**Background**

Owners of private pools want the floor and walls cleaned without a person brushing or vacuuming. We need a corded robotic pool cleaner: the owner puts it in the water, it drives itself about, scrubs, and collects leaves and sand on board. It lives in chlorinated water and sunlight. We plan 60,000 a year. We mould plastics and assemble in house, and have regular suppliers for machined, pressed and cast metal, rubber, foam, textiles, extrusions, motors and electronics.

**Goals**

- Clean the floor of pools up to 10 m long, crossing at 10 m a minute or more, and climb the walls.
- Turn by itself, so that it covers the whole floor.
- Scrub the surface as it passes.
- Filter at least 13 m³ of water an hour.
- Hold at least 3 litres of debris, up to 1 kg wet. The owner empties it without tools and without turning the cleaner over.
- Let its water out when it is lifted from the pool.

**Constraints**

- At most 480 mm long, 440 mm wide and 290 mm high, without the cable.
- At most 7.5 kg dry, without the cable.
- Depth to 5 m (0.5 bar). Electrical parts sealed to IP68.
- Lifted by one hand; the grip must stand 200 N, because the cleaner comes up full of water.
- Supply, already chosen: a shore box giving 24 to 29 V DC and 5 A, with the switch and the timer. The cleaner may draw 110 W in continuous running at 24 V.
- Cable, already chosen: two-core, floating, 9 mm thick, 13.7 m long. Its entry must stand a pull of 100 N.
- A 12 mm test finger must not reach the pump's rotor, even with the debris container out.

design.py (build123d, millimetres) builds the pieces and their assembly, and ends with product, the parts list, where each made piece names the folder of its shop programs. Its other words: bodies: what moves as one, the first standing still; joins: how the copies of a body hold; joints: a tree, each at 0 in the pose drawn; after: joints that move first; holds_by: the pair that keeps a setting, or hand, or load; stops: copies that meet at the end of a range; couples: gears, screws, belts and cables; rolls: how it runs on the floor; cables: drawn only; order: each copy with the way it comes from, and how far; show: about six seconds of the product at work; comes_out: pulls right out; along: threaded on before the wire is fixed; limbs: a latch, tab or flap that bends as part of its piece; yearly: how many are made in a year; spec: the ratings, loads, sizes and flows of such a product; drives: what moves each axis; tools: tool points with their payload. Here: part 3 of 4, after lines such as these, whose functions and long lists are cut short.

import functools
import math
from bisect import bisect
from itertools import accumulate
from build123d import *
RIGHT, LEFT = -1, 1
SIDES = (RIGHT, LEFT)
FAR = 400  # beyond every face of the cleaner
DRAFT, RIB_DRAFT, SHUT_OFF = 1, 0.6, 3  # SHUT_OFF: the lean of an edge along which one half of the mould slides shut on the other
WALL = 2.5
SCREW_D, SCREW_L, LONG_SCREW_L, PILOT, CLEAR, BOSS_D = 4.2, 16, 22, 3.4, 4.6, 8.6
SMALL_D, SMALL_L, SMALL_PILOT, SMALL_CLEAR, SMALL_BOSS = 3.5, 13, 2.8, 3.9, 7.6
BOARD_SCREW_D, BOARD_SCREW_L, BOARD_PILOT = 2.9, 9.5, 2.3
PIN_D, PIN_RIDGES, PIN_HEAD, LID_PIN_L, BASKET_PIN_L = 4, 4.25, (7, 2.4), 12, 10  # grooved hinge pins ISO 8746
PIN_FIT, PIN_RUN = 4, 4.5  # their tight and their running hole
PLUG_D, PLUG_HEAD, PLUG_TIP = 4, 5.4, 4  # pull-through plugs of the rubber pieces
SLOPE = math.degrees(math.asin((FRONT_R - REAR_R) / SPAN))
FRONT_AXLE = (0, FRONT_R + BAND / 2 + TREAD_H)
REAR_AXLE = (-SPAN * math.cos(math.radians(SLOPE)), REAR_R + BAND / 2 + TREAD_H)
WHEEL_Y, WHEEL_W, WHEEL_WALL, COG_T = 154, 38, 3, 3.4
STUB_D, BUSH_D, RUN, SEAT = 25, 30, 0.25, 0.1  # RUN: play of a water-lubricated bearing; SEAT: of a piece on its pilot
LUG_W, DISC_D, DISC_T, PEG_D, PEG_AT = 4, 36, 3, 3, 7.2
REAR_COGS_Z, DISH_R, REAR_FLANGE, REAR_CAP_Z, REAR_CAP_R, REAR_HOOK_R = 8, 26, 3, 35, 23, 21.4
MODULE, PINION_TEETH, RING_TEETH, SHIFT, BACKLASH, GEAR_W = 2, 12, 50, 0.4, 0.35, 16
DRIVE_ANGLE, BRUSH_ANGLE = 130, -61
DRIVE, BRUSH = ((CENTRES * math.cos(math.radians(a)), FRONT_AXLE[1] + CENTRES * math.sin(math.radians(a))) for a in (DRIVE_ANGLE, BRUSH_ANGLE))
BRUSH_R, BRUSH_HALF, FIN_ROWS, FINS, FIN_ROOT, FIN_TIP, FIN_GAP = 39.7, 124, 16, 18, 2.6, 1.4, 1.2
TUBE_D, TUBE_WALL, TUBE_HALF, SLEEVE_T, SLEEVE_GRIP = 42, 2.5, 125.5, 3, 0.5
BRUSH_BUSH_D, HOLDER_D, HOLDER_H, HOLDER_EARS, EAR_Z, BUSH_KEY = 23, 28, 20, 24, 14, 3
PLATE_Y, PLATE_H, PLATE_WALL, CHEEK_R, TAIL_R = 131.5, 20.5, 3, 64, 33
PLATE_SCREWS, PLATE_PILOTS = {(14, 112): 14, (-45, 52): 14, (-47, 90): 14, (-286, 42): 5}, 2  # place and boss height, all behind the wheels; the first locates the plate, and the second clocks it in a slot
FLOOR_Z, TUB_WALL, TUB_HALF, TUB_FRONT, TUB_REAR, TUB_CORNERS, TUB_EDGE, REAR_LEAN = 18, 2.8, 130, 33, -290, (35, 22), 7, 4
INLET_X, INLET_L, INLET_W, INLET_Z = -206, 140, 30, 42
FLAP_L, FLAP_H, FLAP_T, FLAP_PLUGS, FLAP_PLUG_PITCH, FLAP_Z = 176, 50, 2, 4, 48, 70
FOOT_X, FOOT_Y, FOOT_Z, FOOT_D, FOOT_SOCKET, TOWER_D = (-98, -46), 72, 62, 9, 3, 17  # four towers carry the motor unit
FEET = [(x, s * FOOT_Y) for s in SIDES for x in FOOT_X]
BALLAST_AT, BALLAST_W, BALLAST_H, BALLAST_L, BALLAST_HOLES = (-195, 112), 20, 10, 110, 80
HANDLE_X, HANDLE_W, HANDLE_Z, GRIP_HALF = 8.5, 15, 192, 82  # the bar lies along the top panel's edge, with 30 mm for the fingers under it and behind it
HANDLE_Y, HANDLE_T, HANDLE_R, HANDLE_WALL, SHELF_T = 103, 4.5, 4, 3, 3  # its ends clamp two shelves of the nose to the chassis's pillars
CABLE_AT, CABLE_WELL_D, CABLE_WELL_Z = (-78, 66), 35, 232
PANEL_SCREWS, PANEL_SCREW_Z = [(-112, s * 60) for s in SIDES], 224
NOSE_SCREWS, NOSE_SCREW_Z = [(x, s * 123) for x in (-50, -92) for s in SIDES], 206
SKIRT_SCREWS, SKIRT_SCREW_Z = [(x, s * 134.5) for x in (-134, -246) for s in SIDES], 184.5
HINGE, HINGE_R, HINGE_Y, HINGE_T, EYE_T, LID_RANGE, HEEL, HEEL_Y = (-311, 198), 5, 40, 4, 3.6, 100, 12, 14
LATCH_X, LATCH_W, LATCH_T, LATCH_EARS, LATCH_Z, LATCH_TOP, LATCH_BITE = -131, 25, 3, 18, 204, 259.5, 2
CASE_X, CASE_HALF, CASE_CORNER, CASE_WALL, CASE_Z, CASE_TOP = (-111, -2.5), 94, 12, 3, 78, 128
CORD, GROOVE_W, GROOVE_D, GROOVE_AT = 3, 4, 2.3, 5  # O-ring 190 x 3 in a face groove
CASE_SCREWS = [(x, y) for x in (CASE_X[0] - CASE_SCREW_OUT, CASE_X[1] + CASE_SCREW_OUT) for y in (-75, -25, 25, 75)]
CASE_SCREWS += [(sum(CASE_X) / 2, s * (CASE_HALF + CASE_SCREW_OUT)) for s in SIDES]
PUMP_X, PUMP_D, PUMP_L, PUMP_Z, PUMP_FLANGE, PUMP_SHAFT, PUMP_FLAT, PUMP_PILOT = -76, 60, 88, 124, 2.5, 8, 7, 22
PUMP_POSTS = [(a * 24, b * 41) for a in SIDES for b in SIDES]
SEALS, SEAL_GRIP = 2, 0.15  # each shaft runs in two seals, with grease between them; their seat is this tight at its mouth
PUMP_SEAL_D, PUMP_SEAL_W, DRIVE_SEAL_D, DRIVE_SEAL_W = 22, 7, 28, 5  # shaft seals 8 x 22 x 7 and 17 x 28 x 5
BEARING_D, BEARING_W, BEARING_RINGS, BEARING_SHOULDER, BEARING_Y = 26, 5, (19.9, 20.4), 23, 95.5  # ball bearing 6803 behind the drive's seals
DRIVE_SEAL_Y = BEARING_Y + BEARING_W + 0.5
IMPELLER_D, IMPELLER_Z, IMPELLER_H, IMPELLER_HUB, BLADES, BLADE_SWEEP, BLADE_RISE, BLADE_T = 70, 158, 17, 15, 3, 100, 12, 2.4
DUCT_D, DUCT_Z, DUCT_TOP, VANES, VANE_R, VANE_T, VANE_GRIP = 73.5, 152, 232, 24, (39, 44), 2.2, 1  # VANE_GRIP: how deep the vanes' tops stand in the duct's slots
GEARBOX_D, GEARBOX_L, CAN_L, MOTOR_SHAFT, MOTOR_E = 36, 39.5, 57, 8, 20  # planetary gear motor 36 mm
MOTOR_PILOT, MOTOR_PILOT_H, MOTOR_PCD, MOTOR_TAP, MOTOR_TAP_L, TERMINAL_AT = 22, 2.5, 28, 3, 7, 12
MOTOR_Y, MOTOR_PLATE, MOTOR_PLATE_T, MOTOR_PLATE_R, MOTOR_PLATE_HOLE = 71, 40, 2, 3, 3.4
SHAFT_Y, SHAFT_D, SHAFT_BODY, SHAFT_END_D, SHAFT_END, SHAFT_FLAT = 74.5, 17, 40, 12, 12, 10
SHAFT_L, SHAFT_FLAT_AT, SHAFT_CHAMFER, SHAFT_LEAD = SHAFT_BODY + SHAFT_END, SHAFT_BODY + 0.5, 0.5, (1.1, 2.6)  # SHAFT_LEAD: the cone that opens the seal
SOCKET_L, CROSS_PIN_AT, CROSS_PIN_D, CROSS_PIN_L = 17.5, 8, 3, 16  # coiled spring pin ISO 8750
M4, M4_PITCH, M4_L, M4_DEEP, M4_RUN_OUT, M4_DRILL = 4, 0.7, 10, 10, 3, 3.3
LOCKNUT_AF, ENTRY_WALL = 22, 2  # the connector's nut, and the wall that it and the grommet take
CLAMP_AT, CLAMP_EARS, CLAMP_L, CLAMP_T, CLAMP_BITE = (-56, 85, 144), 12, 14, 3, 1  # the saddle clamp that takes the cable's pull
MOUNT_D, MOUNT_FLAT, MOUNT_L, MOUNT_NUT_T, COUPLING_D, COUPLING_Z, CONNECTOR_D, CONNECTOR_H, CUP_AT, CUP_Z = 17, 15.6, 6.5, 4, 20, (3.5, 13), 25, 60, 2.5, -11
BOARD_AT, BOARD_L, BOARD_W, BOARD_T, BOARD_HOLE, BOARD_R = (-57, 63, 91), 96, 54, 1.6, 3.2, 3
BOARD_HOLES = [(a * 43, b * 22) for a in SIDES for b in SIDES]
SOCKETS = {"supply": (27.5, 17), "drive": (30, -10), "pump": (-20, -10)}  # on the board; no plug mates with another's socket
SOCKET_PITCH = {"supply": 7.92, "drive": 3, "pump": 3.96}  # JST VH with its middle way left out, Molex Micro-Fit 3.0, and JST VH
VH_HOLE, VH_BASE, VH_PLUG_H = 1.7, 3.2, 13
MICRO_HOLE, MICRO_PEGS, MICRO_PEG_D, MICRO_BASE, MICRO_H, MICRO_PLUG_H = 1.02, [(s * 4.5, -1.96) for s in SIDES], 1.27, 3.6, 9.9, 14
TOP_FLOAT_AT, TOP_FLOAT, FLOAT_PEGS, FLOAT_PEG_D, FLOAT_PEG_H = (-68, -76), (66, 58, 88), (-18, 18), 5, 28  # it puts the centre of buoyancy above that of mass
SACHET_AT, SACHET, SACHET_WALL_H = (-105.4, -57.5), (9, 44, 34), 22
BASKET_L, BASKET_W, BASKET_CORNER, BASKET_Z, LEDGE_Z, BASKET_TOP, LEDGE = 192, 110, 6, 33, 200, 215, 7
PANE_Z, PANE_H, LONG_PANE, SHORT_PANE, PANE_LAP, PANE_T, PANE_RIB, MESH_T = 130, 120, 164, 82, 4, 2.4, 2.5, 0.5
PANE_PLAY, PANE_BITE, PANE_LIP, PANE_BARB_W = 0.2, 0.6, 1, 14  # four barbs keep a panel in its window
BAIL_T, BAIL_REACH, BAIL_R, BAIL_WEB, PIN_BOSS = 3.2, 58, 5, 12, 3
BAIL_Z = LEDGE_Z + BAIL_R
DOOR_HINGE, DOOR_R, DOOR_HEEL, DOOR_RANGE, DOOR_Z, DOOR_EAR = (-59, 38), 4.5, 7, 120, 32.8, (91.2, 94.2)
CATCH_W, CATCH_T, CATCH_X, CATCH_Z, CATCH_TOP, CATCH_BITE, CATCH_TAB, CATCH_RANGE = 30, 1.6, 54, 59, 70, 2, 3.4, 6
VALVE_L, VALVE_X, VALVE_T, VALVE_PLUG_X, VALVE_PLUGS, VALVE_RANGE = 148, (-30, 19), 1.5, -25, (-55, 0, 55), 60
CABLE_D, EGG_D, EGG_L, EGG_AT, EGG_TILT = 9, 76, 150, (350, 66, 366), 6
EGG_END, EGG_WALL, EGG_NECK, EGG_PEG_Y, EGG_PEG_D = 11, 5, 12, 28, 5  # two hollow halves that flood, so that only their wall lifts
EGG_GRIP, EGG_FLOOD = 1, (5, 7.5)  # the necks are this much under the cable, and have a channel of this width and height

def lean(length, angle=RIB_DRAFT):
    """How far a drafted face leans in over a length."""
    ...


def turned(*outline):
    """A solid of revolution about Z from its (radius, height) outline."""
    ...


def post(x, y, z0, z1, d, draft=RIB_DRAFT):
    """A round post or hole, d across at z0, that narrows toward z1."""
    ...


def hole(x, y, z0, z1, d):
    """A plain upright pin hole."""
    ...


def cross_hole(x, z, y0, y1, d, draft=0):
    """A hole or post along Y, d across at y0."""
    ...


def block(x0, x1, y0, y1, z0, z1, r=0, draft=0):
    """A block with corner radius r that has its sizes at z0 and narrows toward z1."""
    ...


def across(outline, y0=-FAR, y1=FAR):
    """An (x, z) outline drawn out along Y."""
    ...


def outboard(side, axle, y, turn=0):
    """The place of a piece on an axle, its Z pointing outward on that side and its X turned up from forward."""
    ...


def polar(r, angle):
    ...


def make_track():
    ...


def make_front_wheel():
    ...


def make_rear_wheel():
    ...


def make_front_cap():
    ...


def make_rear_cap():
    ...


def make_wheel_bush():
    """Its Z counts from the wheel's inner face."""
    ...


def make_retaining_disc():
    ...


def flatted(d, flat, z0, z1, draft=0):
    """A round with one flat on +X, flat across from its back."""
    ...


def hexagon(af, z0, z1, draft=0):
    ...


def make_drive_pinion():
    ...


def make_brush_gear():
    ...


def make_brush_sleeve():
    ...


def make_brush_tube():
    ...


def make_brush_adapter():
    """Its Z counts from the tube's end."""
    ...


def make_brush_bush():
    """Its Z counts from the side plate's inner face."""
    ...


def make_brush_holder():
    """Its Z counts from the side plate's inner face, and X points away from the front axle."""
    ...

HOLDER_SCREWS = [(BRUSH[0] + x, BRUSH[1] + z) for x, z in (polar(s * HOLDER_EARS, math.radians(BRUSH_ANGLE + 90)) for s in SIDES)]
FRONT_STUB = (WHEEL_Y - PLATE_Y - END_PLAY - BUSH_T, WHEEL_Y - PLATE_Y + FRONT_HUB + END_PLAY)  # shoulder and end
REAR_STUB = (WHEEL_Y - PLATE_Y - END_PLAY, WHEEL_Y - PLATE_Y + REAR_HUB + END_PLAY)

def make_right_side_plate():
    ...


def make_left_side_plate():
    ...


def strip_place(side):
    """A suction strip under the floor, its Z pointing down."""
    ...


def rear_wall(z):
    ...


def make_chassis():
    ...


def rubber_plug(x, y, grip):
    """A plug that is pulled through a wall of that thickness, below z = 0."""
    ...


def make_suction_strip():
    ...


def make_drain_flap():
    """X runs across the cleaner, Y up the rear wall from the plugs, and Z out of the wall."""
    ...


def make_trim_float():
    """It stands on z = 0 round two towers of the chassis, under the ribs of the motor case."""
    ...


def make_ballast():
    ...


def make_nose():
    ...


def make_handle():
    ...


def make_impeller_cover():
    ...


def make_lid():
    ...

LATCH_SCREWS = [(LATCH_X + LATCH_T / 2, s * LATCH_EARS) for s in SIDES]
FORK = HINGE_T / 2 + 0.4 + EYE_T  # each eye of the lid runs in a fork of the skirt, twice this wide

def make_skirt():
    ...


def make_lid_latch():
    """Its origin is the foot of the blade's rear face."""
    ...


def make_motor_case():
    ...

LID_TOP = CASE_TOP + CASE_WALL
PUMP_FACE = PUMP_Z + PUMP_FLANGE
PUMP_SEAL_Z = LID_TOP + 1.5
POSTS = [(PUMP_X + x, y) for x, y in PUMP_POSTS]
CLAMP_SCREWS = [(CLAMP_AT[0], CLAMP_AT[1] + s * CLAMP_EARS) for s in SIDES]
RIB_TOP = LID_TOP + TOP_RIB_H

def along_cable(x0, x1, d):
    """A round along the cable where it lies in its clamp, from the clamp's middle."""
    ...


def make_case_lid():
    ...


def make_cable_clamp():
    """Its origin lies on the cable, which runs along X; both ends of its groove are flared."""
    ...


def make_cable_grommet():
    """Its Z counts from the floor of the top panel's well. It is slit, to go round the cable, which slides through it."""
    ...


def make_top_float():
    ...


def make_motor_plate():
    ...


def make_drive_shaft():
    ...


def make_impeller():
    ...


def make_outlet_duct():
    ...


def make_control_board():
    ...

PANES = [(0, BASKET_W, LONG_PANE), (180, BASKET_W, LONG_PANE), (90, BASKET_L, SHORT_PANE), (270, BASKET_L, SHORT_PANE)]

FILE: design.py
def pane_place(turn, size):
    """The middle of a window, on the inner face of the basket's wall, with Z pointing out and Y up."""
    return Rot(Z=turn) * Plane((size / 2 - WALL - lean(LEDGE_Z - PANE_Z), 0, PANE_Z), (0, 1, 0), (1, 0, -lean(1))).location


def basket_block(out, z0, z1):
    return block(-BASKET_W / 2 - out, BASKET_W / 2 + out, -BASKET_L / 2 - out, BASKET_L / 2 + out, z0, z1, BASKET_CORNER + out, RIB_DRAFT)


def make_basket_frame():
    x, z = DOOR_HINGE
    with BuildPart() as frame:
        add([basket_block(0, LEDGE_Z, BASKET_Z), basket_block(LEDGE, BASKET_TOP, LEDGE_Z - WALL)])
        for side in SIDES:  # ears for the bottom's hinge
            with BuildSketch(Plane.XZ.offset(side * sum(DOOR_EAR) / 2)):
                with Locations(DOOR_HINGE):
                    Circle(DOOR_R)
                Polygon((x, z - DOOR_R), (x + 12, z - DOOR_R), (x + 12, z + 12), (x - DOOR_R / 2, z + 3.8), align=None)
            extrude(amount=(DOOR_EAR[1] - DOOR_EAR[0]) / 2, both=True)
            for at, y in ((DOOR_HINGE, DOOR_EAR[1]), ((0, BAIL_Z), BASKET_L / 2 + LEDGE)):  # bosses that lengthen the pins' seats
                add(cross_hole(*at, side * (y - 1), side * (y + PIN_BOSS), 2 * PIN_D, DRAFT))
        add([basket_block(-WALL, LEDGE_Z, BASKET_Z), basket_block(LEDGE - WALL, BASKET_TOP, LEDGE_Z)], mode=Mode.SUBTRACT)
        add([block(-w / 2, w / 2, -PANE_H / 2, PANE_H / 2, -0.5, WALL + 0.5, 4).moved(pane_place(turn, size)) for turn, size, w in PANES], mode=Mode.SUBTRACT)
        for turn, size, w in PANES:  # pockets for the panels' barbs
            with Locations(pane_place(turn, size)), GridLocations(1, PANE_H / 2, 1, 2):
                add(block(-w / 2 - 2, w / 2 + 2, -PANE_BARB_W / 2 - 1, PANE_BARB_W / 2 + 1, PANE_LIP, WALL + 0.5), mode=Mode.SUBTRACT)
        add(block(BASKET_W / 2 - 6, BASKET_W / 2, -CATCH_W / 2, CATCH_W / 2, CATCH_Z - 0.3, CATCH_Z + 5.5), mode=Mode.SUBTRACT)
        add([cross_hole(x, z, s * (DOOR_EAR[0] - 1), s * FAR, PIN_FIT) for s in SIDES] + [cross_hole(0, BAIL_Z, -FAR, FAR, PIN_FIT)], mode=Mode.SUBTRACT)
    return frame.part


def under_barb():
    """The room under the barb of the bottom's catch, which runs on down through a window."""
    root, foot, bite = DOOR_Z - WALL, DOOR_Z - WALL - 4, CATCH_X - CATCH_BITE
    half = CATCH_W / 2 + lean(root - foot, SHUT_OFF)
    with BuildPart() as room:
        add(across([(bite - lean(CATCH_Z - foot, SHUT_OFF), foot), (CATCH_X + lean(CATCH_Z - foot), foot), (CATCH_X, CATCH_Z), (bite, CATCH_Z)]))
        add(block(0, FAR, -half, half, foot, CATCH_TOP, draft=SHUT_OFF), mode=Mode.INTERSECT)
    return room.part


def make_basket_bottom():
    (x, z), under_side = DOOR_HINGE, DOOR_Z - WALL
    half_w, half_l = (size / 2 - lean(LEDGE_Z - BASKET_Z) for size in (BASKET_W, BASKET_L))
    wall = BASKET_W / 2 - lean(LEDGE_Z - z - DOOR_HEEL)
    heel = Vector(DOOR_HINGE) + Vector(-wall - x, DOOR_HEEL).rotate(Axis.Z, DOOR_RANGE)  # it meets the frame when the bottom is open
    inside, bite, funnel = CATCH_X + lean(CATCH_Z - under_side), CATCH_X - CATCH_BITE, INLET_W / 2 + WALL + 2
    with BuildPart() as catch:
        add(across([(inside, under_side), (inside + CATCH_T + 0.4, under_side), (CATCH_X + CATCH_T, CATCH_Z + 4.5), (CATCH_X + CATCH_TAB + CATCH_T, CATCH_TOP - 0.6),
                    (CATCH_X + CATCH_TAB + CATCH_T - 0.1, CATCH_TOP), (CATCH_X + CATCH_TAB, CATCH_TOP), (CATCH_X, CATCH_Z + 4.5),
                    (bite, CATCH_Z + 0.6), (bite, CATCH_Z), (CATCH_X, CATCH_Z)]))
        add(block(0, FAR, -CATCH_W / 2, CATCH_W / 2, under_side, CATCH_TOP + 1, draft=SHUT_OFF), mode=Mode.INTERSECT)
    with BuildPart() as lugs:
        with BuildSketch(Plane.XZ):
            with Locations(DOOR_HINGE):
                Circle(DOOR_R)
            Polygon((heel.X - 0.2, under_side), (1 - half_w, under_side), (1 - half_w, DOOR_Z), (x + DOOR_R + 0.2, DOOR_Z), (x + DOOR_R - 0.1, z), (x - 1.5, z + DOOR_R - 0.3), heel, align=None)
        extrude(amount=FAR, both=True)
        add([block(x - 20, x + 20, s * (DOOR_EAR[0] - 3.6), s * (DOOR_EAR[0] - 0.4), under_side, z + 12, draft=RIB_DRAFT) for s in SIDES], mode=Mode.INTERSECT)
    with BuildPart() as bottom:
        add(block(-half_w, half_w, -half_l, half_l, DOOR_Z, under_side - 4, BASKET_CORNER, DRAFT))
        add(block(2 - half_w, half_w - 2, 2 - half_l, half_l - 2, under_side - 4, under_side, BASKET_CORNER - 2, DRAFT), mode=Mode.SUBTRACT)
        add(block(half_w - 1, inside + CATCH_T + 1, -CATCH_W / 2 - 5, CATCH_W / 2 + 5, DOOR_Z, under_side))
        add(block(VALVE_X[0] - 2, VALVE_X[1] + 2, -VALVE_L / 2 - 3, VALVE_L / 2 + 3, DOOR_Z, INLET_Z + WALL, 6, DRAFT))
        add(block(-funnel, funnel, -VALVE_L / 2 - 0.5, VALVE_L / 2 + 0.5, under_side, INLET_Z, 5, 8), mode=Mode.SUBTRACT)  # a funnel that centres it on the inlet
        add(block(VALVE_X[0] + 0.5, -funnel - 1.8, -VALVE_L / 2 - 0.5, VALVE_L / 2 + 0.5, under_side, INLET_Z, 3, DRAFT), mode=Mode.SUBTRACT)
        add(block(2 - INLET_W / 2, INLET_W / 2 - 2, 2 - INLET_L / 2, INLET_L / 2 - 2, INLET_Z, INLET_Z + WALL, 3), mode=Mode.SUBTRACT)
        add([hole(VALVE_PLUG_X, y, INLET_Z, INLET_Z + WALL, PLUG_D + 0.2) for y in VALVE_PLUGS], mode=Mode.SUBTRACT)
        add(lugs.solids())
        add([cross_hole(x, z, s * (DOOR_EAR[0] - 5), s * FAR, PIN_RUN) for s in SIDES], mode=Mode.SUBTRACT)
        add(under_barb(), mode=Mode.SUBTRACT)
        add(catch.part)
    return bottom.part


BAIL_HALF = BASKET_L / 2 + LEDGE - WALL - 0.6


def make_basket_handle():
    """It lies along +X, with its pivots on the Y axis."""
    with BuildPart() as handle:
        add([block(-30, BAIL_REACH, -BAIL_HALF, BAIL_HALF, 0, s * BAIL_R, 11, 2) for s in SIDES])
        add([block(-60, BAIL_REACH - BAIL_T + 0.35, BAIL_T - BAIL_HALF - 0.35, BAIL_HALF - BAIL_T + 0.35, s * BAIL_R, 0, 8, 2) for s in SIDES], mode=Mode.SUBTRACT)
        add(block(BAIL_REACH - BAIL_T - BAIL_WEB, BAIL_REACH - 1, 2 - BAIL_HALF, BAIL_HALF - 2, -1.3, 1.3, 6.5))  # stiffens the grip
        with BuildSketch(Plane.XZ):
            with Locations((BAIL_REACH, 0)):
                SlotCenterToCenter(2 * BAIL_REACH, 2 * BAIL_R)
        extrude(amount=FAR, both=True, mode=Mode.INTERSECT)
        add(cross_hole(0, 0, -FAR, FAR, PIN_RUN), mode=Mode.SUBTRACT)
    return handle.part


def filter_mesh(width):
    return block(-width / 2 - 1, width / 2 + 1, -PANE_H / 2 - 1, PANE_H / 2 + 1, -PANE_T, MESH_T - PANE_T, 4)


def filter_panel(width, columns):
    """A frame with a grid of ribs; its Z counts from the basket's wall."""
    w, h, low = width / 2, PANE_H / 2, MESH_T - PANE_T
    cell_w, cell_h = (width - PANE_RIB) / columns, (PANE_H - PANE_RIB) / 2
    with BuildPart() as panel:
        add([block(-w - PANE_LAP, w + PANE_LAP, -h - PANE_LAP, h + PANE_LAP, -PANE_T, 0, 6), block(PANE_PLAY - w, w - PANE_PLAY, PANE_PLAY - h, h - PANE_PLAY, 0, WALL, 4)])
        barb = [(w - 1, PANE_LIP + 0.15), (w + PANE_BITE, PANE_LIP + 0.15), (w + PANE_BITE, PANE_LIP + 0.4), (w - PANE_PLAY, WALL), (w - 1, WALL)]
        with GridLocations(1, h, 1, 2):
            add([across([(s * x, z) for x, z in barb], -PANE_BARB_W / 2, PANE_BARB_W / 2) for s in SIDES])
        add([filter_mesh(width), block(PANE_RIB - w, w - PANE_RIB, PANE_RIB - h, h - PANE_RIB, WALL, 0.6, 2)], mode=Mode.SUBTRACT)
        with GridLocations(cell_w, cell_h, columns, 2):
            add(block((PANE_RIB - cell_w) / 2, (cell_w - PANE_RIB) / 2, (PANE_RIB - cell_h) / 2, (cell_h - PANE_RIB) / 2, 0.6, low, 2, 2), mode=Mode.SUBTRACT)
    return panel.part


def make_long_filter_panel():
    return filter_panel(LONG_PANE, 4)


def make_short_filter_panel():
    return filter_panel(SHORT_PANE, 2)


def make_long_filter_mesh():
    return filter_mesh(LONG_PANE)


def make_short_filter_mesh():
    return filter_mesh(SHORT_PANE)


def make_inlet_valve():
    with BuildPart() as valve:
        add(block(*VALVE_X, -VALVE_L / 2, VALVE_L / 2, 0, VALVE_T, 4))
        add([rubber_plug(VALVE_PLUG_X, y, WALL) for y in VALVE_PLUGS])
    return valve.part


def egg(radius, half, end):
    """The half of an egg along X that lies above z = 0."""
    with BuildPart() as body:
        with BuildSketch():
            with BuildLine():
                Spline((-half, end), (-0.6 * half, 0.8 * radius), (0, radius), (0.6 * half, 0.8 * radius), (half, end))
                Polyline((half, end), (half, 0), (-half, 0), (-half, end))
            make_face()
        revolve(axis=Axis.X, revolution_arc=180)
    return body.part

def make_cable_float():
    """One of two like halves, which are closed round the cable."""
    half, (wide, high) = EGG_L / 2, EGG_FLOOD
    with BuildPart() as room:
        add(egg(EGG_D / 2 - EGG_WALL, half - EGG_NECK, EGG_END + 1))
        add([post(0, s * EGG_PEG_Y, 0, EGG_D / 2, EGG_PEG_D + 8, -DRAFT) for s in SIDES], mode=Mode.SUBTRACT)
    with BuildPart() as shell:
        add(egg(EGG_D / 2, half, EGG_END))
        add(block(-half, half, -FAR, FAR, 0, EGG_D, draft=2), mode=Mode.INTERSECT)
        add([room.part, along_cable(-half, half, CABLE_D - EGG_GRIP), block(-FAR, FAR, -wide / 2, wide / 2, 0, high, draft=3)], mode=Mode.SUBTRACT)
        add(post(0, EGG_PEG_Y, 0, -EGG_PEG_D, EGG_PEG_D, 2))
        add(post(0, -EGG_PEG_Y, 0, EGG_PEG_D + 1, EGG_PEG_D + SEAT, 2), mode=Mode.SUBTRACT)
    return shell.part


# Bought parts


def pan_screw(d, length, head_d, head_h, point):
    """A cross-recessed pan-head screw; point is the length of its tip's cone."""
    tip = d / 10 if point > d / 2 else d / 2 - point
    with BuildPart() as screw:
        add(turned((0, -length), (tip, -length), (d / 2, point - length), (d / 2, 0), (head_d / 2, 0), (head_d / 2, 0.5 * head_h), (0.42 * head_d, 0.8 * head_h), (0.28 * head_d, head_h), (0, head_h)))
        with PolarLocations(0, 2, 0, 180):
            add(block(-0.26 * head_d, 0.26 * head_d, -0.06 * head_d, 0.06 * head_d, head_h, 0.4 * head_h), mode=Mode.SUBTRACT)
    return screw.part


def tapping_screw(d, length):
    return pan_screw(d, length, 1.9 * d, 0.83 * d, 0.8 * d)


def make_screw():
    return tapping_screw(SCREW_D, SCREW_L)


def make_long_screw():
    return tapping_screw(SCREW_D, LONG_SCREW_L)


def make_small_screw():
    return tapping_screw(SMALL_D, SMALL_L)


def make_board_screw():
    return tapping_screw(BOARD_SCREW_D, BOARD_SCREW_L)


def make_machine_screw():
    return pan_screw(M4, M4_L, 8, 3.1, 0.45)


def make_motor_screw():
    return pan_screw(MOTOR_TAP, 8, 5.6, 2.4, 0.35)


def make_cross_pin():
    r, half = CROSS_PIN_D / 2, CROSS_PIN_L / 2
    return turned((0.9, -half), (r - 0.1, -half), (r, 0.7 - half), (r, half - 0.7), (r - 0.1, half), (0.9, half))


def bearing_ring(bore, outside):
    return turned((bore / 2, 0), (outside / 2, 0), (outside / 2, BEARING_W), (bore / 2, BEARING_W))


def make_bearing_inner_ring():
    return bearing_ring(SHAFT_D, BEARING_RINGS[0])


def make_bearing_outer_ring():
    return bearing_ring(BEARING_RINGS[1], BEARING_D)


def hinge_pin(length):
    """Its Z counts from under the head. The ridges beside its three grooves bite into the tight hole."""
    ridge, tip, (head_d, head_h) = 0.07 * PIN_D, 0.3 * PIN_D, PIN_HEAD
    with BuildPart() as pin:
        with BuildSketch():
            Circle(PIN_D / 2)
            for side in SIDES:
                with PolarLocations(PIN_RIDGES / 2 - ridge, 3, 17 * side):
                    Circle(ridge)
            with PolarLocations(PIN_D / 2, 3):
                Rectangle(PIN_D / 5, PIN_D / 5, rotation=45, mode=Mode.SUBTRACT)
        extrude(amount=tip - length)
        add(turned((0, -length), (0.38 * PIN_D, -length), (0.49 * PIN_D, tip - length), (0, tip - length)))
        with BuildSketch(Plane.XZ):
            with BuildLine():
                TangentArc((0, head_h), (head_d / 2, 0), tangent=(1, 0))
                Polyline((head_d / 2, 0), (0, 0), (0, head_h))
            make_face()
        revolve(axis=Axis.Z)
    return pin.part


def make_lid_pin():
    return hinge_pin(LID_PIN_L)


def make_basket_pin():
    return hinge_pin(BASKET_PIN_L)


def shaft_seal(d, outside, w):
    """Its open side, with the stainless garter spring, faces +Z and the water."""
    r, h = d / 2, (outside - d) / 2
    ring = [(0.93, 0), (1, 0.1), (1, 0.9), (0.93, 1), (0.76, 1), (0.72, 0.95), (0.72, 0.28)]
    lip = [(0.3, 0.28), (0.25, 0.42), (0.3, 0.56), (0.4, 0.62), (0.4, 0.8), (0.3, 0.95), (0.23, 0.95), (0, 0.72), (0.205, 0.28), (0.22, 0)]
    return turned(*[(r + a * h, b * w) for a, b in ring], *[(r + a * w, b * w) for a, b in lip])


def make_drive_seal():
    return shaft_seal(SHAFT_D, DRIVE_SEAL_D, DRIVE_SEAL_W)


def make_pump_seal():
    return shaft_seal(PUMP_SHAFT, PUMP_SEAL_D, PUMP_SEAL_W)


def make_case_ring():
    """The O-ring, as it lies in its groove."""
    with BuildPart() as ring:
        with BuildSketch(mode=Mode.PRIVATE) as run:
            RectangleRounded(CASE_X[1] - CASE_X[0] + 2 * GROOVE_AT, 2 * (CASE_HALF + GROOVE_AT), CASE_CORNER + GROOVE_AT)
        path = run.sketch.wire()
        with BuildSketch(Plane(path @ 0, z_dir=path % 0)):
            Circle(CORD / 2)
        sweep(path=path)
    return ring.part


def make_gear_motor():
    end = -GEARBOX_L - CAN_L
    with BuildPart() as motor:
        add(turned((MOTOR_SHAFT / 2 + 0.1, -MOTOR_TAP_L), (MOTOR_SHAFT / 2 + 0.1, MOTOR_PILOT_H), (MOTOR_PILOT / 2, MOTOR_PILOT_H), (MOTOR_PILOT / 2, 0), (GEARBOX_D / 2 - 0.4, 0), (GEARBOX_D / 2, -0.4),
                   (GEARBOX_D / 2, 0.5 - GEARBOX_L), (GEARBOX_D / 2 - 0.5, -GEARBOX_L), (GEARBOX_D / 2, -0.5 - GEARBOX_L), (GEARBOX_D / 2, end + 1), (GEARBOX_D / 2 - 1, end), (6, end), (6, end - 2),
                   (0, end - 2), (0, -MOTOR_TAP_L)))
        with PolarLocations(MOTOR_PCD / 2, 4, 45):
            add(hole(0, 0, -MOTOR_TAP_L, 0, MOTOR_TAP), mode=Mode.SUBTRACT)
        with PolarLocations(TERMINAL_AT, 2):
            add(block(-0.25, 0.25, -1.6, 1.6, end - 6, end))
    return motor.part


def make_gear_motor_shaft():
    with BuildPart() as shaft:
        add(turned((0, -MOTOR_TAP_L), (MOTOR_SHAFT / 2, -MOTOR_TAP_L), (MOTOR_SHAFT / 2, MOTOR_E - 0.5), (MOTOR_SHAFT / 2 - 0.5, MOTOR_E), (0, MOTOR_E)))
        add(hole(0, 0, -MOTOR_SHAFT, MOTOR_SHAFT, CROSS_PIN_D).moved(Location((0, 0, SHAFT_Y + CROSS_PIN_AT - MOTOR_Y), (0, 90, 0))), mode=Mode.SUBTRACT)
    return shaft.part


def make_pump_motor():
    """Its Z counts from the flange's mounting face."""
    r, end = PUMP_D / 2, -PUMP_FLANGE - PUMP_L
    with BuildPart() as motor:
        add(turned((0, end - 3), (11, end - 3), (12, end), (r - 2, end), (r, end + 2), (r, end + 12), (r - 0.6, end + 12.5), (r, end + 13), (r, -21), (r - 0.6, -20.5), (r, -20),
                   (r, 0), (PUMP_PILOT / 2, 0), (PUMP_PILOT / 2, 3), (0, 3)))
        with BuildSketch():
            for x, y in PUMP_POSTS[:2]:
                SlotCenterPoint((0, 0), (x, y), SMALL_BOSS + 3)
            with Locations(*PUMP_POSTS):
                Circle(SMALL_CLEAR / 2, mode=Mode.SUBTRACT)
        extrude(amount=-PUMP_FLANGE)
        add(block(-6, 6, r - 2, r + 2, -13, -6, 1))  # outlet of the leads
        add(hole(0, 0, -20, 3, PUMP_SHAFT + 0.2), mode=Mode.SUBTRACT)
    return motor.part


PUMP_SHAFT_END = IMPELLER_Z + IMPELLER_H - 3 - PUMP_FACE


def make_pump_shaft():
    with BuildPart() as shaft:
        add([hole(0, 0, -20, IMPELLER_Z - PUMP_FACE, PUMP_SHAFT), flatted(PUMP_SHAFT, PUMP_FLAT, IMPELLER_Z - PUMP_FACE, PUMP_SHAFT_END)])
        add(hole(0, 0, PUMP_SHAFT_END - M4_DEEP, PUMP_SHAFT_END, M4), mode=Mode.SUBTRACT)
    return shaft.part


def make_cable_socket():
    """Its Z counts from the wall's outer face, as does that of its ring, nut and plug."""
    with BuildPart() as socket:
        add([flatted(MOUNT_D, MOUNT_FLAT, -MOUNT_L, 1), hole(0, 0, 1, COUPLING_Z[0], CONNECTOR_D), hole(0, 0, *COUPLING_Z, COUPLING_D)])
        add([hole(s * CUP_AT, 0, CUP_Z, -MOUNT_L, 2.2) for s in SIDES])
    return socket.part


def make_socket_ring():
    return turned((MOUNT_D / 2 + 0.1, 0), (CONNECTOR_D / 2 - 0.5, 0), (CONNECTOR_D / 2 - 0.5, 1.2), (MOUNT_D / 2 + 0.1, 1.2))


def make_socket_nut():
    with BuildPart() as nut:
        add(hexagon(LOCKNUT_AF, -ENTRY_WALL - MOUNT_NUT_T, -ENTRY_WALL))
        add(hole(0, 0, -MOUNT_L, 0, MOUNT_D), mode=Mode.SUBTRACT)
    return nut.part


def make_cable_plug():
    r, (low, high) = CONNECTOR_D / 2, COUPLING_Z
    return turned((0, high), (COUPLING_D / 2, high), (COUPLING_D / 2, low + 1), (r, low + 1), (r, 21), (r - 2, 22), (r - 2, 44), (r - 3, 45), (r - 3, CONNECTOR_H - 3), (r - 5, CONNECTOR_H),
                  (CABLE_D / 2, CONNECTOR_H), (CABLE_D / 2, 40), (0, 40))


def vh_socket(pitch):
    pin = pitch / 2
    with BuildPart() as socket:
        add([block(-pin - 1.95, pin + 1.95, -3.7, 4.8, 0, VH_BASE), block(-pin - 0.75, pin + 0.75, -3.7, -2.3, VH_BASE, 9.4)])  # the upright tab keys the plug
        add([hole(s * pin, 0, -3.7, 10.9, 1.5) for s in SIDES])
    return socket.part


def vh_plug(pitch):
    pin = pitch / 2
    with BuildPart() as plug:
        add([block(-pin - 1.95, pin + 1.95, -2.2, 4.8, 0, VH_PLUG_H), block(-2, 2, -5.2, -2.2, 6.5, VH_PLUG_H - 2), block(-2, 2, -5.2, -3.8, 2, 6.5)])
        add([hole(s * pin, 0, 0, 9, 1.49) for s in SIDES], mode=Mode.SUBTRACT)
    return plug.part


def make_supply_socket():
    return vh_socket(SOCKET_PITCH["supply"])


def make_supply_plug():
    return vh_plug(SOCKET_PITCH["supply"])


def make_pump_socket():
    return vh_socket(SOCKET_PITCH["pump"])


def make_pump_plug():
    return vh_plug(SOCKET_PITCH["pump"])


def micro_fit_noses(size, z0, z1):
    """The two noses of a Micro-Fit plug, or their wells; the rounded one keys it."""
    pin, half = SOCKET_PITCH["drive"] / 2, size / 2
    return [block(s * pin - half, s * pin + half, -half, half, z0, z1, r) for s, r in zip(SIDES, (0, 0.8))]


def make_drive_socket():
    pin = SOCKET_PITCH["drive"] / 2
    with BuildPart() as socket:
        add([block(-4.8, 4.8, -2, 1.9, 0, MICRO_H), block(-0.7, 0.7, 1.9, 3.3, MICRO_H - 3, MICRO_H)])  # with the ramp for the plug's latch
        add([block(x - 1, x + 1, y - 0.5, y + 0.6, 0, MICRO_BASE) for x, y in MICRO_PEGS] + [hole(x, y, -3, 0, MICRO_PEG_D - 0.1) for x, y in MICRO_PEGS])
        add(micro_fit_noses(2.6, MICRO_BASE, MICRO_H), mode=Mode.SUBTRACT)
        add([hole(s * pin, 0, -3.2, MICRO_H - 1, 0.9) for s in SIDES])
    return socket.part


def make_drive_plug():
    pin, shoulder = SOCKET_PITCH["drive"] / 2, MICRO_H - MICRO_BASE
    with BuildPart() as plug:
        add([*micro_fit_noses(2.4, 0, shoulder), block(-3.4, 3.4, -2, 1.9, shoulder, MICRO_PLUG_H), block(-1.7, 1.7, 1.9, 4.6, shoulder + 1, shoulder + 3), block(-1.7, 1.7, 3.4, 4.6, 2, MICRO_PLUG_H - 1)])
        add([hole(s * pin, 0, 0, shoulder, 0.89) for s in SIDES], mode=Mode.SUBTRACT)
    return plug.part


def make_desiccant():
    with BuildPart() as sachet:
        Box(*SACHET, align=(Align.CENTER, Align.CENTER, Align.MIN))
        fillet(sachet.edges(), 4)
    return sachet.part


# Places


def in_mesh(angle):
    """How far a 12-tooth gear at that angle round the front axle is turned, with its flat near the top."""
    turn, step = angle + (SLOPE - angle) * RING_TEETH / PINION_TEETH, 360 / PINION_TEETH
    return turn + step * round((90 - turn) / step)


def upright(x, y, z):
    return Pos(x, y, z)


def inverted(x, y, z):
    return Location((x, y, z), (180, 0, 0))


PINION_TURN, BRUSH_TURN = in_mesh(DRIVE_ANGLE), in_mesh(BRUSH_ANGLE)
BASKET = Pos(INLET_X, 0, 0)
BOARD_TOP = BOARD_AT[2] + BOARD_T
SOCKET_AT = {name: (BOARD_AT[0] + x, BOARD_AT[1] + y) for name, (x, y) in SOCKETS.items()}
STUB_ENDS = [(side, axle, PLATE_Y + stub[1]) for axle, stub in ((FRONT_AXLE, FRONT_STUB), (REAR_AXLE, REAR_STUB)) for side in SIDES]
EGG = Location(EGG_AT, (0, -EGG_TILT, 0))

if __name__ == "__main__":
    track, front_wheel, rear_wheel, front_cap, rear_cap = make_track(), make_front_wheel(), make_rear_wheel(), make_front_cap(), make_rear_cap()
    wheel_bush, disc, brush_gear, adapter = make_wheel_bush(), make_retaining_disc(), make_brush_gear(), make_brush_adapter()
    brush_bush, holder, strip, float_half = make_brush_bush(), make_brush_holder(), make_suction_strip(), make_cable_float()
    long_panel, short_panel, long_mesh, short_mesh = make_long_filter_panel(), make_short_filter_panel(), make_long_filter_mesh(), make_short_filter_mesh()
    screw, small_screw, board_screw, machine_screw, motor_screw = make_screw(), make_small_screw(), make_board_screw(), make_machine_screw(), make_motor_screw()
    long_screw, lid_pin, basket_pin = make_long_screw(), make_lid_pin(), make_basket_pin()
    drive_seal, pump_seal = make_drive_seal(), make_pump_seal()
    motor_face, drive_shaft = outboard(RIGHT, DRIVE, MOTOR_Y), outboard(RIGHT, DRIVE, SHAFT_Y, PINION_TURN)
    panes = [BASKET * pane_place(turn, size) for turn, size, _ in PANES]
    assembly = Compound(children=[
        Pos() * make_chassis(),  # Chassis-1
        outboard(RIGHT, (0, 0), PLATE_Y) * make_right_side_plate(),  # Right side plate-1
        outboard(LEFT, (0, 0), PLATE_Y) * make_left_side_plate(),  # Left side plate-1
        *[outboard(s, at, PLATE_Y + boss + WALL) * screw for s in SIDES for at, boss in PLATE_SCREWS.items()],  # Plate screw
        *[strip_place(s) * strip for s in SIDES],  # Suction strip
        Plane((rear_wall(FLAP_Z), 0, FLAP_Z), (0, -1, 0), (-1, 0, -lean(1, REAR_LEAN))).location * make_drain_flap(),  # Drain flap-1
        Location((*BALLAST_AT, FLOOR_Z + TUB_WALL), 90) * make_ballast(),  # Ballast-1
        *[inverted(BALLAST_AT[0] + s * BALLAST_HOLES / 2, BALLAST_AT[1], FLOOR_Z) * machine_screw for s in SIDES],  # Ballast screw
        upright(0, 0, FLOOR_Z + TUB_WALL) * make_trim_float(),  # Trim float-1
        *[outboard(s, FRONT_AXLE, WHEEL_Y, SLOPE) * track for s in SIDES],  # Track
        *[outboard(s, FRONT_AXLE, WHEEL_Y, SLOPE) * front_wheel for s in SIDES],  # Front wheel
        *[outboard(s, REAR_AXLE, WHEEL_Y, SLOPE) * rear_wheel for s in SIDES],  # Rear wheel
        *[outboard(s, FRONT_AXLE, WHEEL_Y) * wheel_bush for s in SIDES],  # Wheel bush
        *[outboard(s, axle, y) * disc for s, axle, y in STUB_ENDS],  # Retaining disc
        *[outboard(s, axle, y + DISC_T) * screw for s, axle, y in STUB_ENDS],  # Wheel screw
        *[outboard(s, FRONT_AXLE, WHEEL_Y + WHEEL_W, SLOPE) * front_cap for s in SIDES],  # Front cap
        *[outboard(s, REAR_AXLE, WHEEL_Y + REAR_CAP_Z, SLOPE) * rear_cap for s in SIDES],  # Rear cap
        outboard(RIGHT, BRUSH, 0, BRUSH_TURN) * make_brush_tube(),  # Brush tube-1
        outboard(RIGHT, BRUSH, 0, 180 / FIN_ROWS) * make_brush_sleeve(),  # Brush sleeve-1
        *[outboard(s, BRUSH, TUBE_HALF, BRUSH_TURN) * adapter for s in SIDES],  # Brush adapter
        *[outboard(s, BRUSH, PLATE_Y, BRUSH_ANGLE) * brush_bush for s in SIDES],  # Brush bush
        *[outboard(s, BRUSH, PLATE_Y, BRUSH_ANGLE) * holder for s in SIDES],  # Brush holder
        *[outboard(s, at, PLATE_Y + EAR_Z + WALL) * screw for s in SIDES for at in HOLDER_SCREWS],  # Holder screw
        *[outboard(s, BRUSH, WHEEL_Y, BRUSH_TURN) * brush_gear for s in SIDES],  # Brush gear
        *[outboard(s, BRUSH, WHEEL_Y + GEAR_W) * screw for s in SIDES],  # Gear screw
        Pos() * make_motor_case(),  # Motor case-1
        Pos() * make_case_lid(),  # Case lid-1
        upright(sum(CASE_X) / 2, 0, CASE_TOP - GROOVE_D / 2) * make_case_ring(),  # Case ring-1
        *[upright(x, y, LID_TOP) * small_screw for x, y in CASE_SCREWS],  # Case screw
        *[inverted(x, y, FOOT_Z - TUB_WALL) * screw for x, y in FEET],  # Unit screw
        motor_face * make_gear_motor(),  # Gear motor-1
        outboard(RIGHT, DRIVE, MOTOR_Y, PINION_TURN) * make_gear_motor_shaft(),  # Gear motor shaft-1
        motor_face * make_motor_plate(),  # Motor plate-1
        *[motor_face * at * Pos(Z=MOTOR_PLATE_T) * motor_screw for at in PolarLocations(MOTOR_PCD / 2, 4, 45)],  # Motor screw
        drive_shaft * make_drive_shaft(),  # Drive shaft-1
        drive_shaft * Location((0, 0, CROSS_PIN_AT), (0, 90, 0)) * make_cross_pin(),  # Cross pin-1
        outboard(RIGHT, DRIVE, BEARING_Y) * make_bearing_outer_ring(),  # Bearing outer ring-1
        outboard(RIGHT, DRIVE, BEARING_Y) * make_bearing_inner_ring(),  # Bearing inner ring-1
        *[outboard(RIGHT, DRIVE, DRIVE_SEAL_Y + k * DRIVE_SEAL_W) * drive_seal for k in range(SEALS)],  # Drive seal
        outboard(RIGHT, DRIVE, WHEEL_Y, PINION_TURN) * make_drive_pinion(),  # Drive pinion-1
        outboard(RIGHT, DRIVE, SHAFT_Y + SHAFT_L + 3) * machine_screw,  # Pinion screw-1
        upright(PUMP_X, 0, PUMP_FACE) * make_pump_motor(),  # Pump motor-1
        upright(PUMP_X, 0, PUMP_FACE) * make_pump_shaft(),  # Pump shaft-1
        *[inverted(x, y, PUMP_Z) * small_screw for x, y in POSTS],  # Pump screw
        *[upright(PUMP_X, 0, PUMP_SEAL_Z + k * PUMP_SEAL_W) * pump_seal for k in range(SEALS)],  # Pump seal
        upright(PUMP_X, 0, IMPELLER_Z) * make_impeller(),  # Impeller-1
        upright(PUMP_X, 0, IMPELLER_Z + IMPELLER_H) * machine_screw,  # Impeller screw-1
        upright(PUMP_X, 0, DUCT_Z) * make_outlet_duct(),  # Outlet duct-1
        *[upright(x, y, DUCT_Z + WALL) * small_screw for x, y in POSTS],  # Duct screw
        upright(*TOP_FLOAT_AT, RIB_TOP) * make_top_float(),  # Top float-1
        upright(*BOARD_AT) * make_control_board(),  # Control board-1
        *[upright(BOARD_AT[0] + x, BOARD_AT[1] + y, BOARD_TOP) * board_screw for x, y in BOARD_HOLES],  # Board screw
        upright(*SOCKET_AT["supply"], BOARD_TOP) * make_supply_socket(),  # Supply socket-1
        upright(*SOCKET_AT["drive"], BOARD_TOP) * make_drive_socket(),  # Drive socket-1
        upright(*SOCKET_AT["pump"], BOARD_TOP) * make_pump_socket(),  # Pump socket-1
        upright(*SOCKET_AT["supply"], BOARD_TOP + VH_BASE) * make_supply_plug(),  # Supply plug-1
        upright(*SOCKET_AT["drive"], BOARD_TOP + MICRO_BASE) * make_drive_plug(),  # Drive plug-1
        upright(*SOCKET_AT["pump"], BOARD_TOP + VH_BASE) * make_pump_plug(),  # Pump plug-1
        upright(*SACHET_AT, CASE_Z + CASE_WALL) * make_desiccant(),  # Desiccant-1
        upright(*CABLE_AT, LID_TOP) * make_cable_socket(),  # Cable socket-1
        upright(*CABLE_AT, LID_TOP) * make_socket_ring(),  # Socket ring-1
        upright(*CABLE_AT, LID_TOP) * make_socket_nut(),  # Socket nut-1
        upright(*CABLE_AT, LID_TOP) * make_cable_plug(),  # Cable plug-1
        upright(*CLAMP_AT) * make_cable_clamp(),  # Cable clamp-1
        *[upright(x, y, CLAMP_AT[2] + CLAMP_T) * small_screw for x, y in CLAMP_SCREWS],  # Clamp screw
        upright(*CABLE_AT, CABLE_WELL_Z) * make_cable_grommet(),  # Cable grommet-1
        Pos() * make_skirt(),  # Skirt-1
        Pos() * make_nose(),  # Nose-1
        Pos() * make_impeller_cover(),  # Impeller cover-1
        Pos() * make_lid(),  # Lid-1
        Pos() * make_handle(),  # Handle-1
        upright(LATCH_X, 0, LATCH_Z) * make_lid_latch(),  # Lid latch-1
        *[upright(x, y, SKIRT_SCREW_Z + WALL) * screw for x, y in SKIRT_SCREWS],  # Skirt screw
        *[inverted(x, y, NOSE_SCREW_Z - WALL) * screw for x, y in NOSE_SCREWS],  # Nose screw
        *[upright(x, y, PANEL_SCREW_Z + WALL) * screw for x, y in PANEL_SCREWS],  # Cover screw
        *[upright(HANDLE_X, s * HANDLE_Y, HANDLE_Z + HANDLE_T) * long_screw for s in SIDES],  # Handle screw
        *[upright(x, y, LATCH_Z + LATCH_T) * small_screw for x, y in LATCH_SCREWS],  # Latch screw
        *[outboard(s, HINGE, HINGE_Y + FORK + 0.05) * lid_pin for s in SIDES],  # Lid pin
        BASKET * make_basket_frame(),  # Basket frame-1
        BASKET * make_basket_bottom(),  # Basket bottom-1
        BASKET * Pos(Z=BAIL_Z) * make_basket_handle(),  # Basket handle-1
        BASKET * Pos(Z=INLET_Z + WALL) * make_inlet_valve(),  # Inlet valve-1
        *[at * long_panel for at in panes[:2]],  # Long filter panel
        *[at * long_mesh for at in panes[:2]],  # Long filter mesh
        *[at * short_panel for at in panes[2:]],  # Short filter panel
        *[at * short_mesh for at in panes[2:]],  # Short filter mesh
        *[BASKET * outboard(s, DOOR_HINGE, DOOR_EAR[1] + PIN_BOSS) * basket_pin for s in SIDES],  # Bottom pin
        *[BASKET * outboard(s, (0, BAIL_Z), BASKET_L / 2 + LEDGE + PIN_BOSS) * basket_pin for s in SIDES],  # Bail pin
        *[EGG * Rot(90 * s, 0, 0) * float_half for s in SIDES],  # Cable float
    ])


def made(material, finish, **more):
    return {"material": material, "finish": finish, **more}


def copies(name, *numbers):
    return [f"{name}-{k}" for k in numbers]


def every(name, count):
    return copies(name, *range(1, count + 1))


def put(names, way, travel, **more):
    return {"put": names if isinstance(names, list) else [names], "from": way, "travel": travel, **more}


def both_sides(name, travel, each=1, first=1):
    """Two steps that bring copies in from the right and from the left."""
    return [put(copies(name, *range(first + k * each, first + (k + 1) * each)), (0, side, 0), travel) for k, side in enumerate(SIDES)]


def tapped(d, pitch, x, y, z0, z1, male=False):
    return {"male": male, "d": d, "pitch": pitch, "from": [x, y, z0], "to": [x, y, z1]}


def axle(name, at, y):
    return {"name": name, "type": "hinge", "on": "frame", "moves": name, "at": [at[0], y, at[1]], "axis": [0, 1, 0]}


def lead(finish, *points, d=2):
    return {"d": d, "finish": finish, "through": [["frame", at, way] for at, way in points]}


def loop(points, side):
    return [((x, y, z + 1.1 * side), way) for (x, y, z), way in points]


def into_plug(name, side):
    high = MICRO_BASE + MICRO_PLUG_H if name == "drive" else VH_BASE + VH_PLUG_H
    return (SOCKET_AT[name][0] + side * SOCKET_PITCH[name] / 2, SOCKET_AT[name][1], BOARD_TOP + high), DOWN


UP, DOWN, AHEAD, BEHIND, TO_LEFT, TO_RIGHT = (0, 0, 1), (0, 0, -1), (1, 0, 0), (-1, 0, 0), (0, 1, 0), (0, -1, 0)
GREY, BLACK, BLUE, TURQUOISE, PALE, WHITE = "#c3c9d0 plastic", "#1b1f2a plastic", "#0a6fdc plastic", "#10cdee plastic", "#dfe3e2 rubber", "#f0f0ea plastic"
GEAR_MOTOR, PUMP_MOTOR = "DC motor with 51:1 planetary gearbox, 36 mm, 24 V, 110 rpm, 1.5 N m, cross-drilled shaft", "DC motor 60 mm with flange and stainless shaft, 24 V, 60 W, 2800 rpm, 0.2 N m"
CONNECTOR = "circular connector SP17, 2 poles, 10 A, nylon, IP68"
SEAL_KIND = "pressure type for 3 bar at 3000 rpm, nbr, stainless spring, packed with silicone grease"
MADE = {
    "Chassis": made("ABS", BLACK), "Right side plate": made("ABS", BLACK), "Left side plate": made("ABS", BLACK),
    "Suction strip": made("rubber EPDM", "black rubber"), "Drain flap": made("rubber EPDM", "black rubber"),
    "Ballast": made("stainless steel 316", "stainless steel"),
    "Trim float": made("foam", "white foam"), "Top float": made("foam", "white foam"),
    "Track": made("rubber EPDM", PALE), "Front wheel": made("PP", BLUE), "Rear wheel": made("acetal (POM)", BLUE),
    "Wheel bush": made("acetal (POM)", WHITE), "Retaining disc": made("acetal (POM)", WHITE), "Front cap": made("ASA", BLUE), "Rear cap": made("ASA", BLUE),
    "Brush tube": made("PVC", "grey plastic"), "Brush sleeve": made("rubber EPDM", PALE), "Brush adapter": made("PP-GF30", BLACK),
    "Brush bush": made("acetal (POM)", WHITE), "Brush holder": made("PP", BLACK), "Brush gear": made("acetal (POM)", WHITE),
    "Motor case": made("PP-GF30", "black plastic"), "Case lid": made("PP-GF30", "black plastic"), "Motor plate": made("galvanised steel DX51D", "zinc steel"),
    "Drive shaft": made("stainless steel 316", "stainless steel"), "Drive pinion": made("acetal (POM)", WHITE),
    "Cable clamp": made("PP-GF30", "black plastic"), "Cable grommet": made("rubber EPDM", "black rubber"),
    "Impeller": made("PP-GF30", "black plastic"), "Outlet duct": made("PP", "black plastic"), "Control board": made("FR4", "green"),
    "Skirt": made("ASA", GREY), "Nose": made("ASA", GREY), "Impeller cover": made("ASA", TURQUOISE), "Lid": made("ASA", GREY),
    "Handle": made("PP-GF30", "#7d8791 plastic"), "Lid latch": made("acetal (POM)", TURQUOISE),
    "Basket frame": made("PP", WHITE), "Basket bottom": made("PP", WHITE), "Basket handle": made("PP", WHITE), "Inlet valve": made("rubber EPDM", "black rubber"),
    "Long filter panel": made("PP", "black plastic"), "Short filter panel": made("PP", "black plastic"),
    "Long filter mesh": made("fabric", "white fabric"), "Short filter mesh": made("fabric", "white fabric"),
    "Cable float": made("foam", "#0f86f0 plastic"),
}
# The machine screws are bought with a locking patch, which their size names leave out
STAINLESS = {
    f"TAPPING {SCREW_D}x{SCREW_L}": ["Plate screw", "Wheel screw", "Holder screw", "Gear screw", "Unit screw", "Skirt screw", "Nose screw", "Cover screw"],
    f"TAPPING {SCREW_D}x{LONG_SCREW_L}": ["Handle screw"],
    f"TAPPING {SMALL_D}x{SMALL_L}": ["Case screw", "Pump screw", "Duct screw", "Latch screw", "Clamp screw"],
    f"TAPPING {BOARD_SCREW_D}x{BOARD_SCREW_L}": ["Board screw"],
    f"ISO7045 M{M4}x{M4_L}": ["Pinion screw", "Impeller screw", "Ballast screw"],
    f"ISO7045 M{MOTOR_TAP}x8": ["Motor screw"],
    f"coiled spring pin {CROSS_PIN_D} x {CROSS_PIN_L}, ISO 8750": ["Cross pin"],
    f"grooved pin {PIN_D} x {LID_PIN_L}, round head, ISO 8746": ["Lid pin"],
    f"grooved pin {PIN_D} x {BASKET_PIN_L}, round head, ISO 8746": ["Bottom pin", "Bail pin"],
}
PANELS = every("Long filter panel", 2) + every("Short filter panel", 2)
MESHES = every("Long filter mesh", 2) + every("Short filter mesh", 2)
HEADERS, PLUGS = ([f"{name.capitalize()} {half}-1" for name in SOCKETS] for half in ("socket", "plug"))
CORES = ("black plastic", "red plastic")
SUPPLY_LOOP = [((-62, 64, 111), AHEAD), ((-22, 63, 114), AHEAD), ((-10, 73, 117), TO_LEFT), ((-19, 82, 119), BEHIND)]
PUMP_LOOP = [((-90, 47, 115), BEHIND), ((-104, 60, 113), TO_LEFT), ((-104, 76, 113), TO_LEFT), ((-96, 84, 114), AHEAD), ((-88, 76, 116), TO_RIGHT), ((-85, 61, 118), (0.6, -0.8, 0))]
SLACK_LOOP = [((-49, 82, 221), (0.88, 0.47, 0)), ((-18, 95, 191), DOWN), ((-18, 94, 176), DOWN)]  # of the floating cable, from its plug to its clamp
LID_OPEN = {"latch": 4, "lid": LID_RANGE}
BASKET_LIFT = 320
TERMINAL_Y = GEARBOX_L + CAN_L + 5 - MOTOR_Y
EGG_WAY = (math.cos(math.radians(EGG_TILT)), 0, math.sin(math.radians(EGG_TILT)))

product = {
    "name": "Robotic pool cleaner",
    "yearly": 60000,
    "pieces": {
        **{name: {"folder": name.lower().replace(" ", "_"), **piece} for name, piece in MADE.items()},
        **{name: {"bought": size, "material": "stainless steel 316", "finish": "stainless steel"} for size, names in STAINLESS.items() for name in names},
        "Gear motor": {"bought": GEAR_MOTOR, "material": "steel and zinc", "finish": "steel", "grams": 397,
                       "threads": [tapped(MOTOR_TAP, 0.5, *polar(MOTOR_PCD / 2, math.radians(a)), 0, -MOTOR_TAP_L) for a in range(45, 360, 90)]},
        "Gear motor shaft": {"bought": GEAR_MOTOR, "material": "steel C45", "finish": "steel", "grams": 11},
        "Pump motor": {"bought": PUMP_MOTOR, "material": "steel and zinc", "finish": "zinc steel", "grams": 880},
        "Pump shaft": {"bought": PUMP_MOTOR, "material": "stainless steel 316", "finish": "stainless steel", "grams": 25,
                       "threads": [tapped(M4, M4_PITCH, 0, 0, PUMP_SHAFT_END, PUMP_SHAFT_END - M4_DEEP)]},
        "Bearing outer ring": {"bought": "BEARING 6803", "material": "bearing steel 100Cr6", "finish": "steel", "grams": 5},
        "Bearing inner ring": {"bought": "BEARING 6803", "material": "bearing steel 100Cr6", "finish": "steel", "grams": 3},
        "Drive seal": {"bought": f"rotary shaft seal 17 x 28 x 5, {SEAL_KIND}", "material": "rubber NBR", "finish": "black rubber", "grams": 4},
        "Pump seal": {"bought": f"rotary shaft seal 8 x 22 x 7, {SEAL_KIND}", "material": "rubber NBR", "finish": "black rubber", "grams": 4.5},
        "Case ring": {"bought": "O-ring 190 x 3, NBR 70", "material": "rubber NBR", "finish": "black rubber", "grams": 5},

        "Cable socket": {"bought": f"panel socket of a {CONNECTOR}", "material": "PA6", "finish": "black plastic", "grams": 7,
                         "threads": [tapped(MOUNT_D, 1, 0, 0, 1, -MOUNT_L, True), tapped(COUPLING_D, 1.5, 0, 0, *COUPLING_Z, True)]},
        "Socket ring": {"bought": "sealing washer for M17 socket, NBR", "material": "rubber NBR", "finish": "black rubber", "grams": 0.3},
        "Socket nut": {"bought": "locknut M17 x 1, nylon", "material": "PA6", "finish": "black plastic", "grams": 1, "threads": [tapped(MOUNT_D, 1, 0, 0, -ENTRY_WALL, -ENTRY_WALL - MOUNT_NUT_T)]},
        "Cable plug": {"bought": f"keyed cable plug of a {CONNECTOR}, cable 6 to 10 mm", "material": "PA6", "finish": "black plastic", "grams": 18,
                       "threads": [tapped(COUPLING_D, 1.5, 0, 0, COUPLING_Z[0] + 1, COUPLING_Z[1])]},
        "Supply socket": {"bought": "board header JST B2P3-VH, 2 of 3 ways, 10 A", "material": "PA6 and tinned brass", "finish": WHITE, "grams": 0.8},
        "Supply plug": {"bought": "keyed plug JST VHR-3N, 2 of 3 ways, 10 A", "material": "PA6 and tinned brass", "finish": WHITE, "grams": 1},
        "Drive socket": {"bought": "board header Molex Micro-Fit 43650-0215, 2 ways, 8.5 A", "material": "LCP and tinned brass", "finish": "black plastic", "grams": 0.6},
        "Drive plug": {"bought": "keyed plug Molex Micro-Fit 43645-0200, 2 ways, 8.5 A", "material": "PBT and tinned bronze", "finish": "black plastic", "grams": 0.6},
        "Pump socket": {"bought": "board header JST B2P-VH, 2 ways, 10 A", "material": "PA6 and tinned brass", "finish": WHITE, "grams": 0.6},
        "Pump plug": {"bought": "keyed plug JST VHR-2N, 2 ways, 10 A", "material": "PA6 and tinned brass", "finish": WHITE, "grams": 0.8},
        "Desiccant": {"bought": "silica gel sachet 10 g", "material": "paper", "finish": "#b88a55 paper", "grams": 10},
    },
    "bodies": {
        "frame": ["Chassis-1"],
        "drive": ["Gear motor shaft-1", "Drive shaft-1", "Cross pin-1", "Bearing inner ring-1", "Drive pinion-1", "Pinion screw-1"],
        "right wheel": ["Front wheel-1", "Front cap-1"], "left wheel": ["Front wheel-2", "Front cap-2"],
        "right idler": ["Rear wheel-1", "Rear cap-1"], "left idler": ["Rear wheel-2", "Rear cap-2"],
        "brush": ["Brush tube-1", "Brush sleeve-1", *every("Brush adapter", 2), *every("Brush gear", 2), *every("Gear screw", 2)],
        "pump": ["Pump shaft-1", "Impeller-1", "Impeller screw-1"],
        "lid": ["Lid-1"],
        "basket": ["Basket frame-1", *PANELS, *MESHES, *every("Bottom pin", 2), *every("Bail pin", 2)],
        "bail": ["Basket handle-1"],
        "bottom": ["Basket bottom-1", "Inlet valve-1"],
    },
    "joins": [
        *[[f"Suction strip-{k}", "Chassis-1", "snap"] for k in (1, 2)], ["Drain flap-1", "Chassis-1", "snap"], ["Inlet valve-1", "Basket bottom-1", "snap"],
        *[[f"{end} cap-{k}", f"{end} wheel-{k}", "snap"] for end in ("Front", "Rear") for k in (1, 2)],
        ["Brush sleeve-1", "Brush tube-1", "press"], ["Wheel bush-1", "Right side plate-1", "press"], ["Wheel bush-2", "Left side plate-1", "press"],
        # Adapters and bushes are a light push fit: keys carry their torque, and they are shut in between tube and holder
        *[[f"Brush adapter-{k}", "Brush tube-1", "press"] for k in (1, 2)], *[[f"Brush bush-{k}", f"Brush holder-{k}", "press"] for k in (1, 2)],
        *[[seal, "Motor case-1", "press"] for seal in every("Drive seal", SEALS)], *[[seal, "Case lid-1", "press"] for seal in every("Pump seal", SEALS)],
        ["Bearing outer ring-1", "Motor case-1", "press"], ["Bearing inner ring-1", "Drive shaft-1", "press"], ["Cross pin-1", "Drive shaft-1", "press"],
        ["Cable grommet-1", "Impeller cover-1", "snap"], ["Cable float-1", "Cable float-2", "glue"],
        ["Top float-1", "Case lid-1", "press"], ["Desiccant-1", "Motor case-1", "rests"],
        *[[header, "Control board-1", "solder"] for header in HEADERS],
        *[[plug, header, "press"] for plug, header in zip(PLUGS, HEADERS)],  # held by their spring contacts and a latch
        *[[f"Lid pin-{k}", "Skirt-1", "press"] for k in (1, 2)], *[[name, "Basket frame-1", "press"] for name in every("Bottom pin", 2) + every("Bail pin", 2)],
        *[[panel, "Basket frame-1", "snap"] for panel in PANELS], ["Impeller cover-1", "Handle-1", "snap"],
        *[[panel, mesh, "overmould"] for panel, mesh in zip(PANELS, MESHES)],
    ],
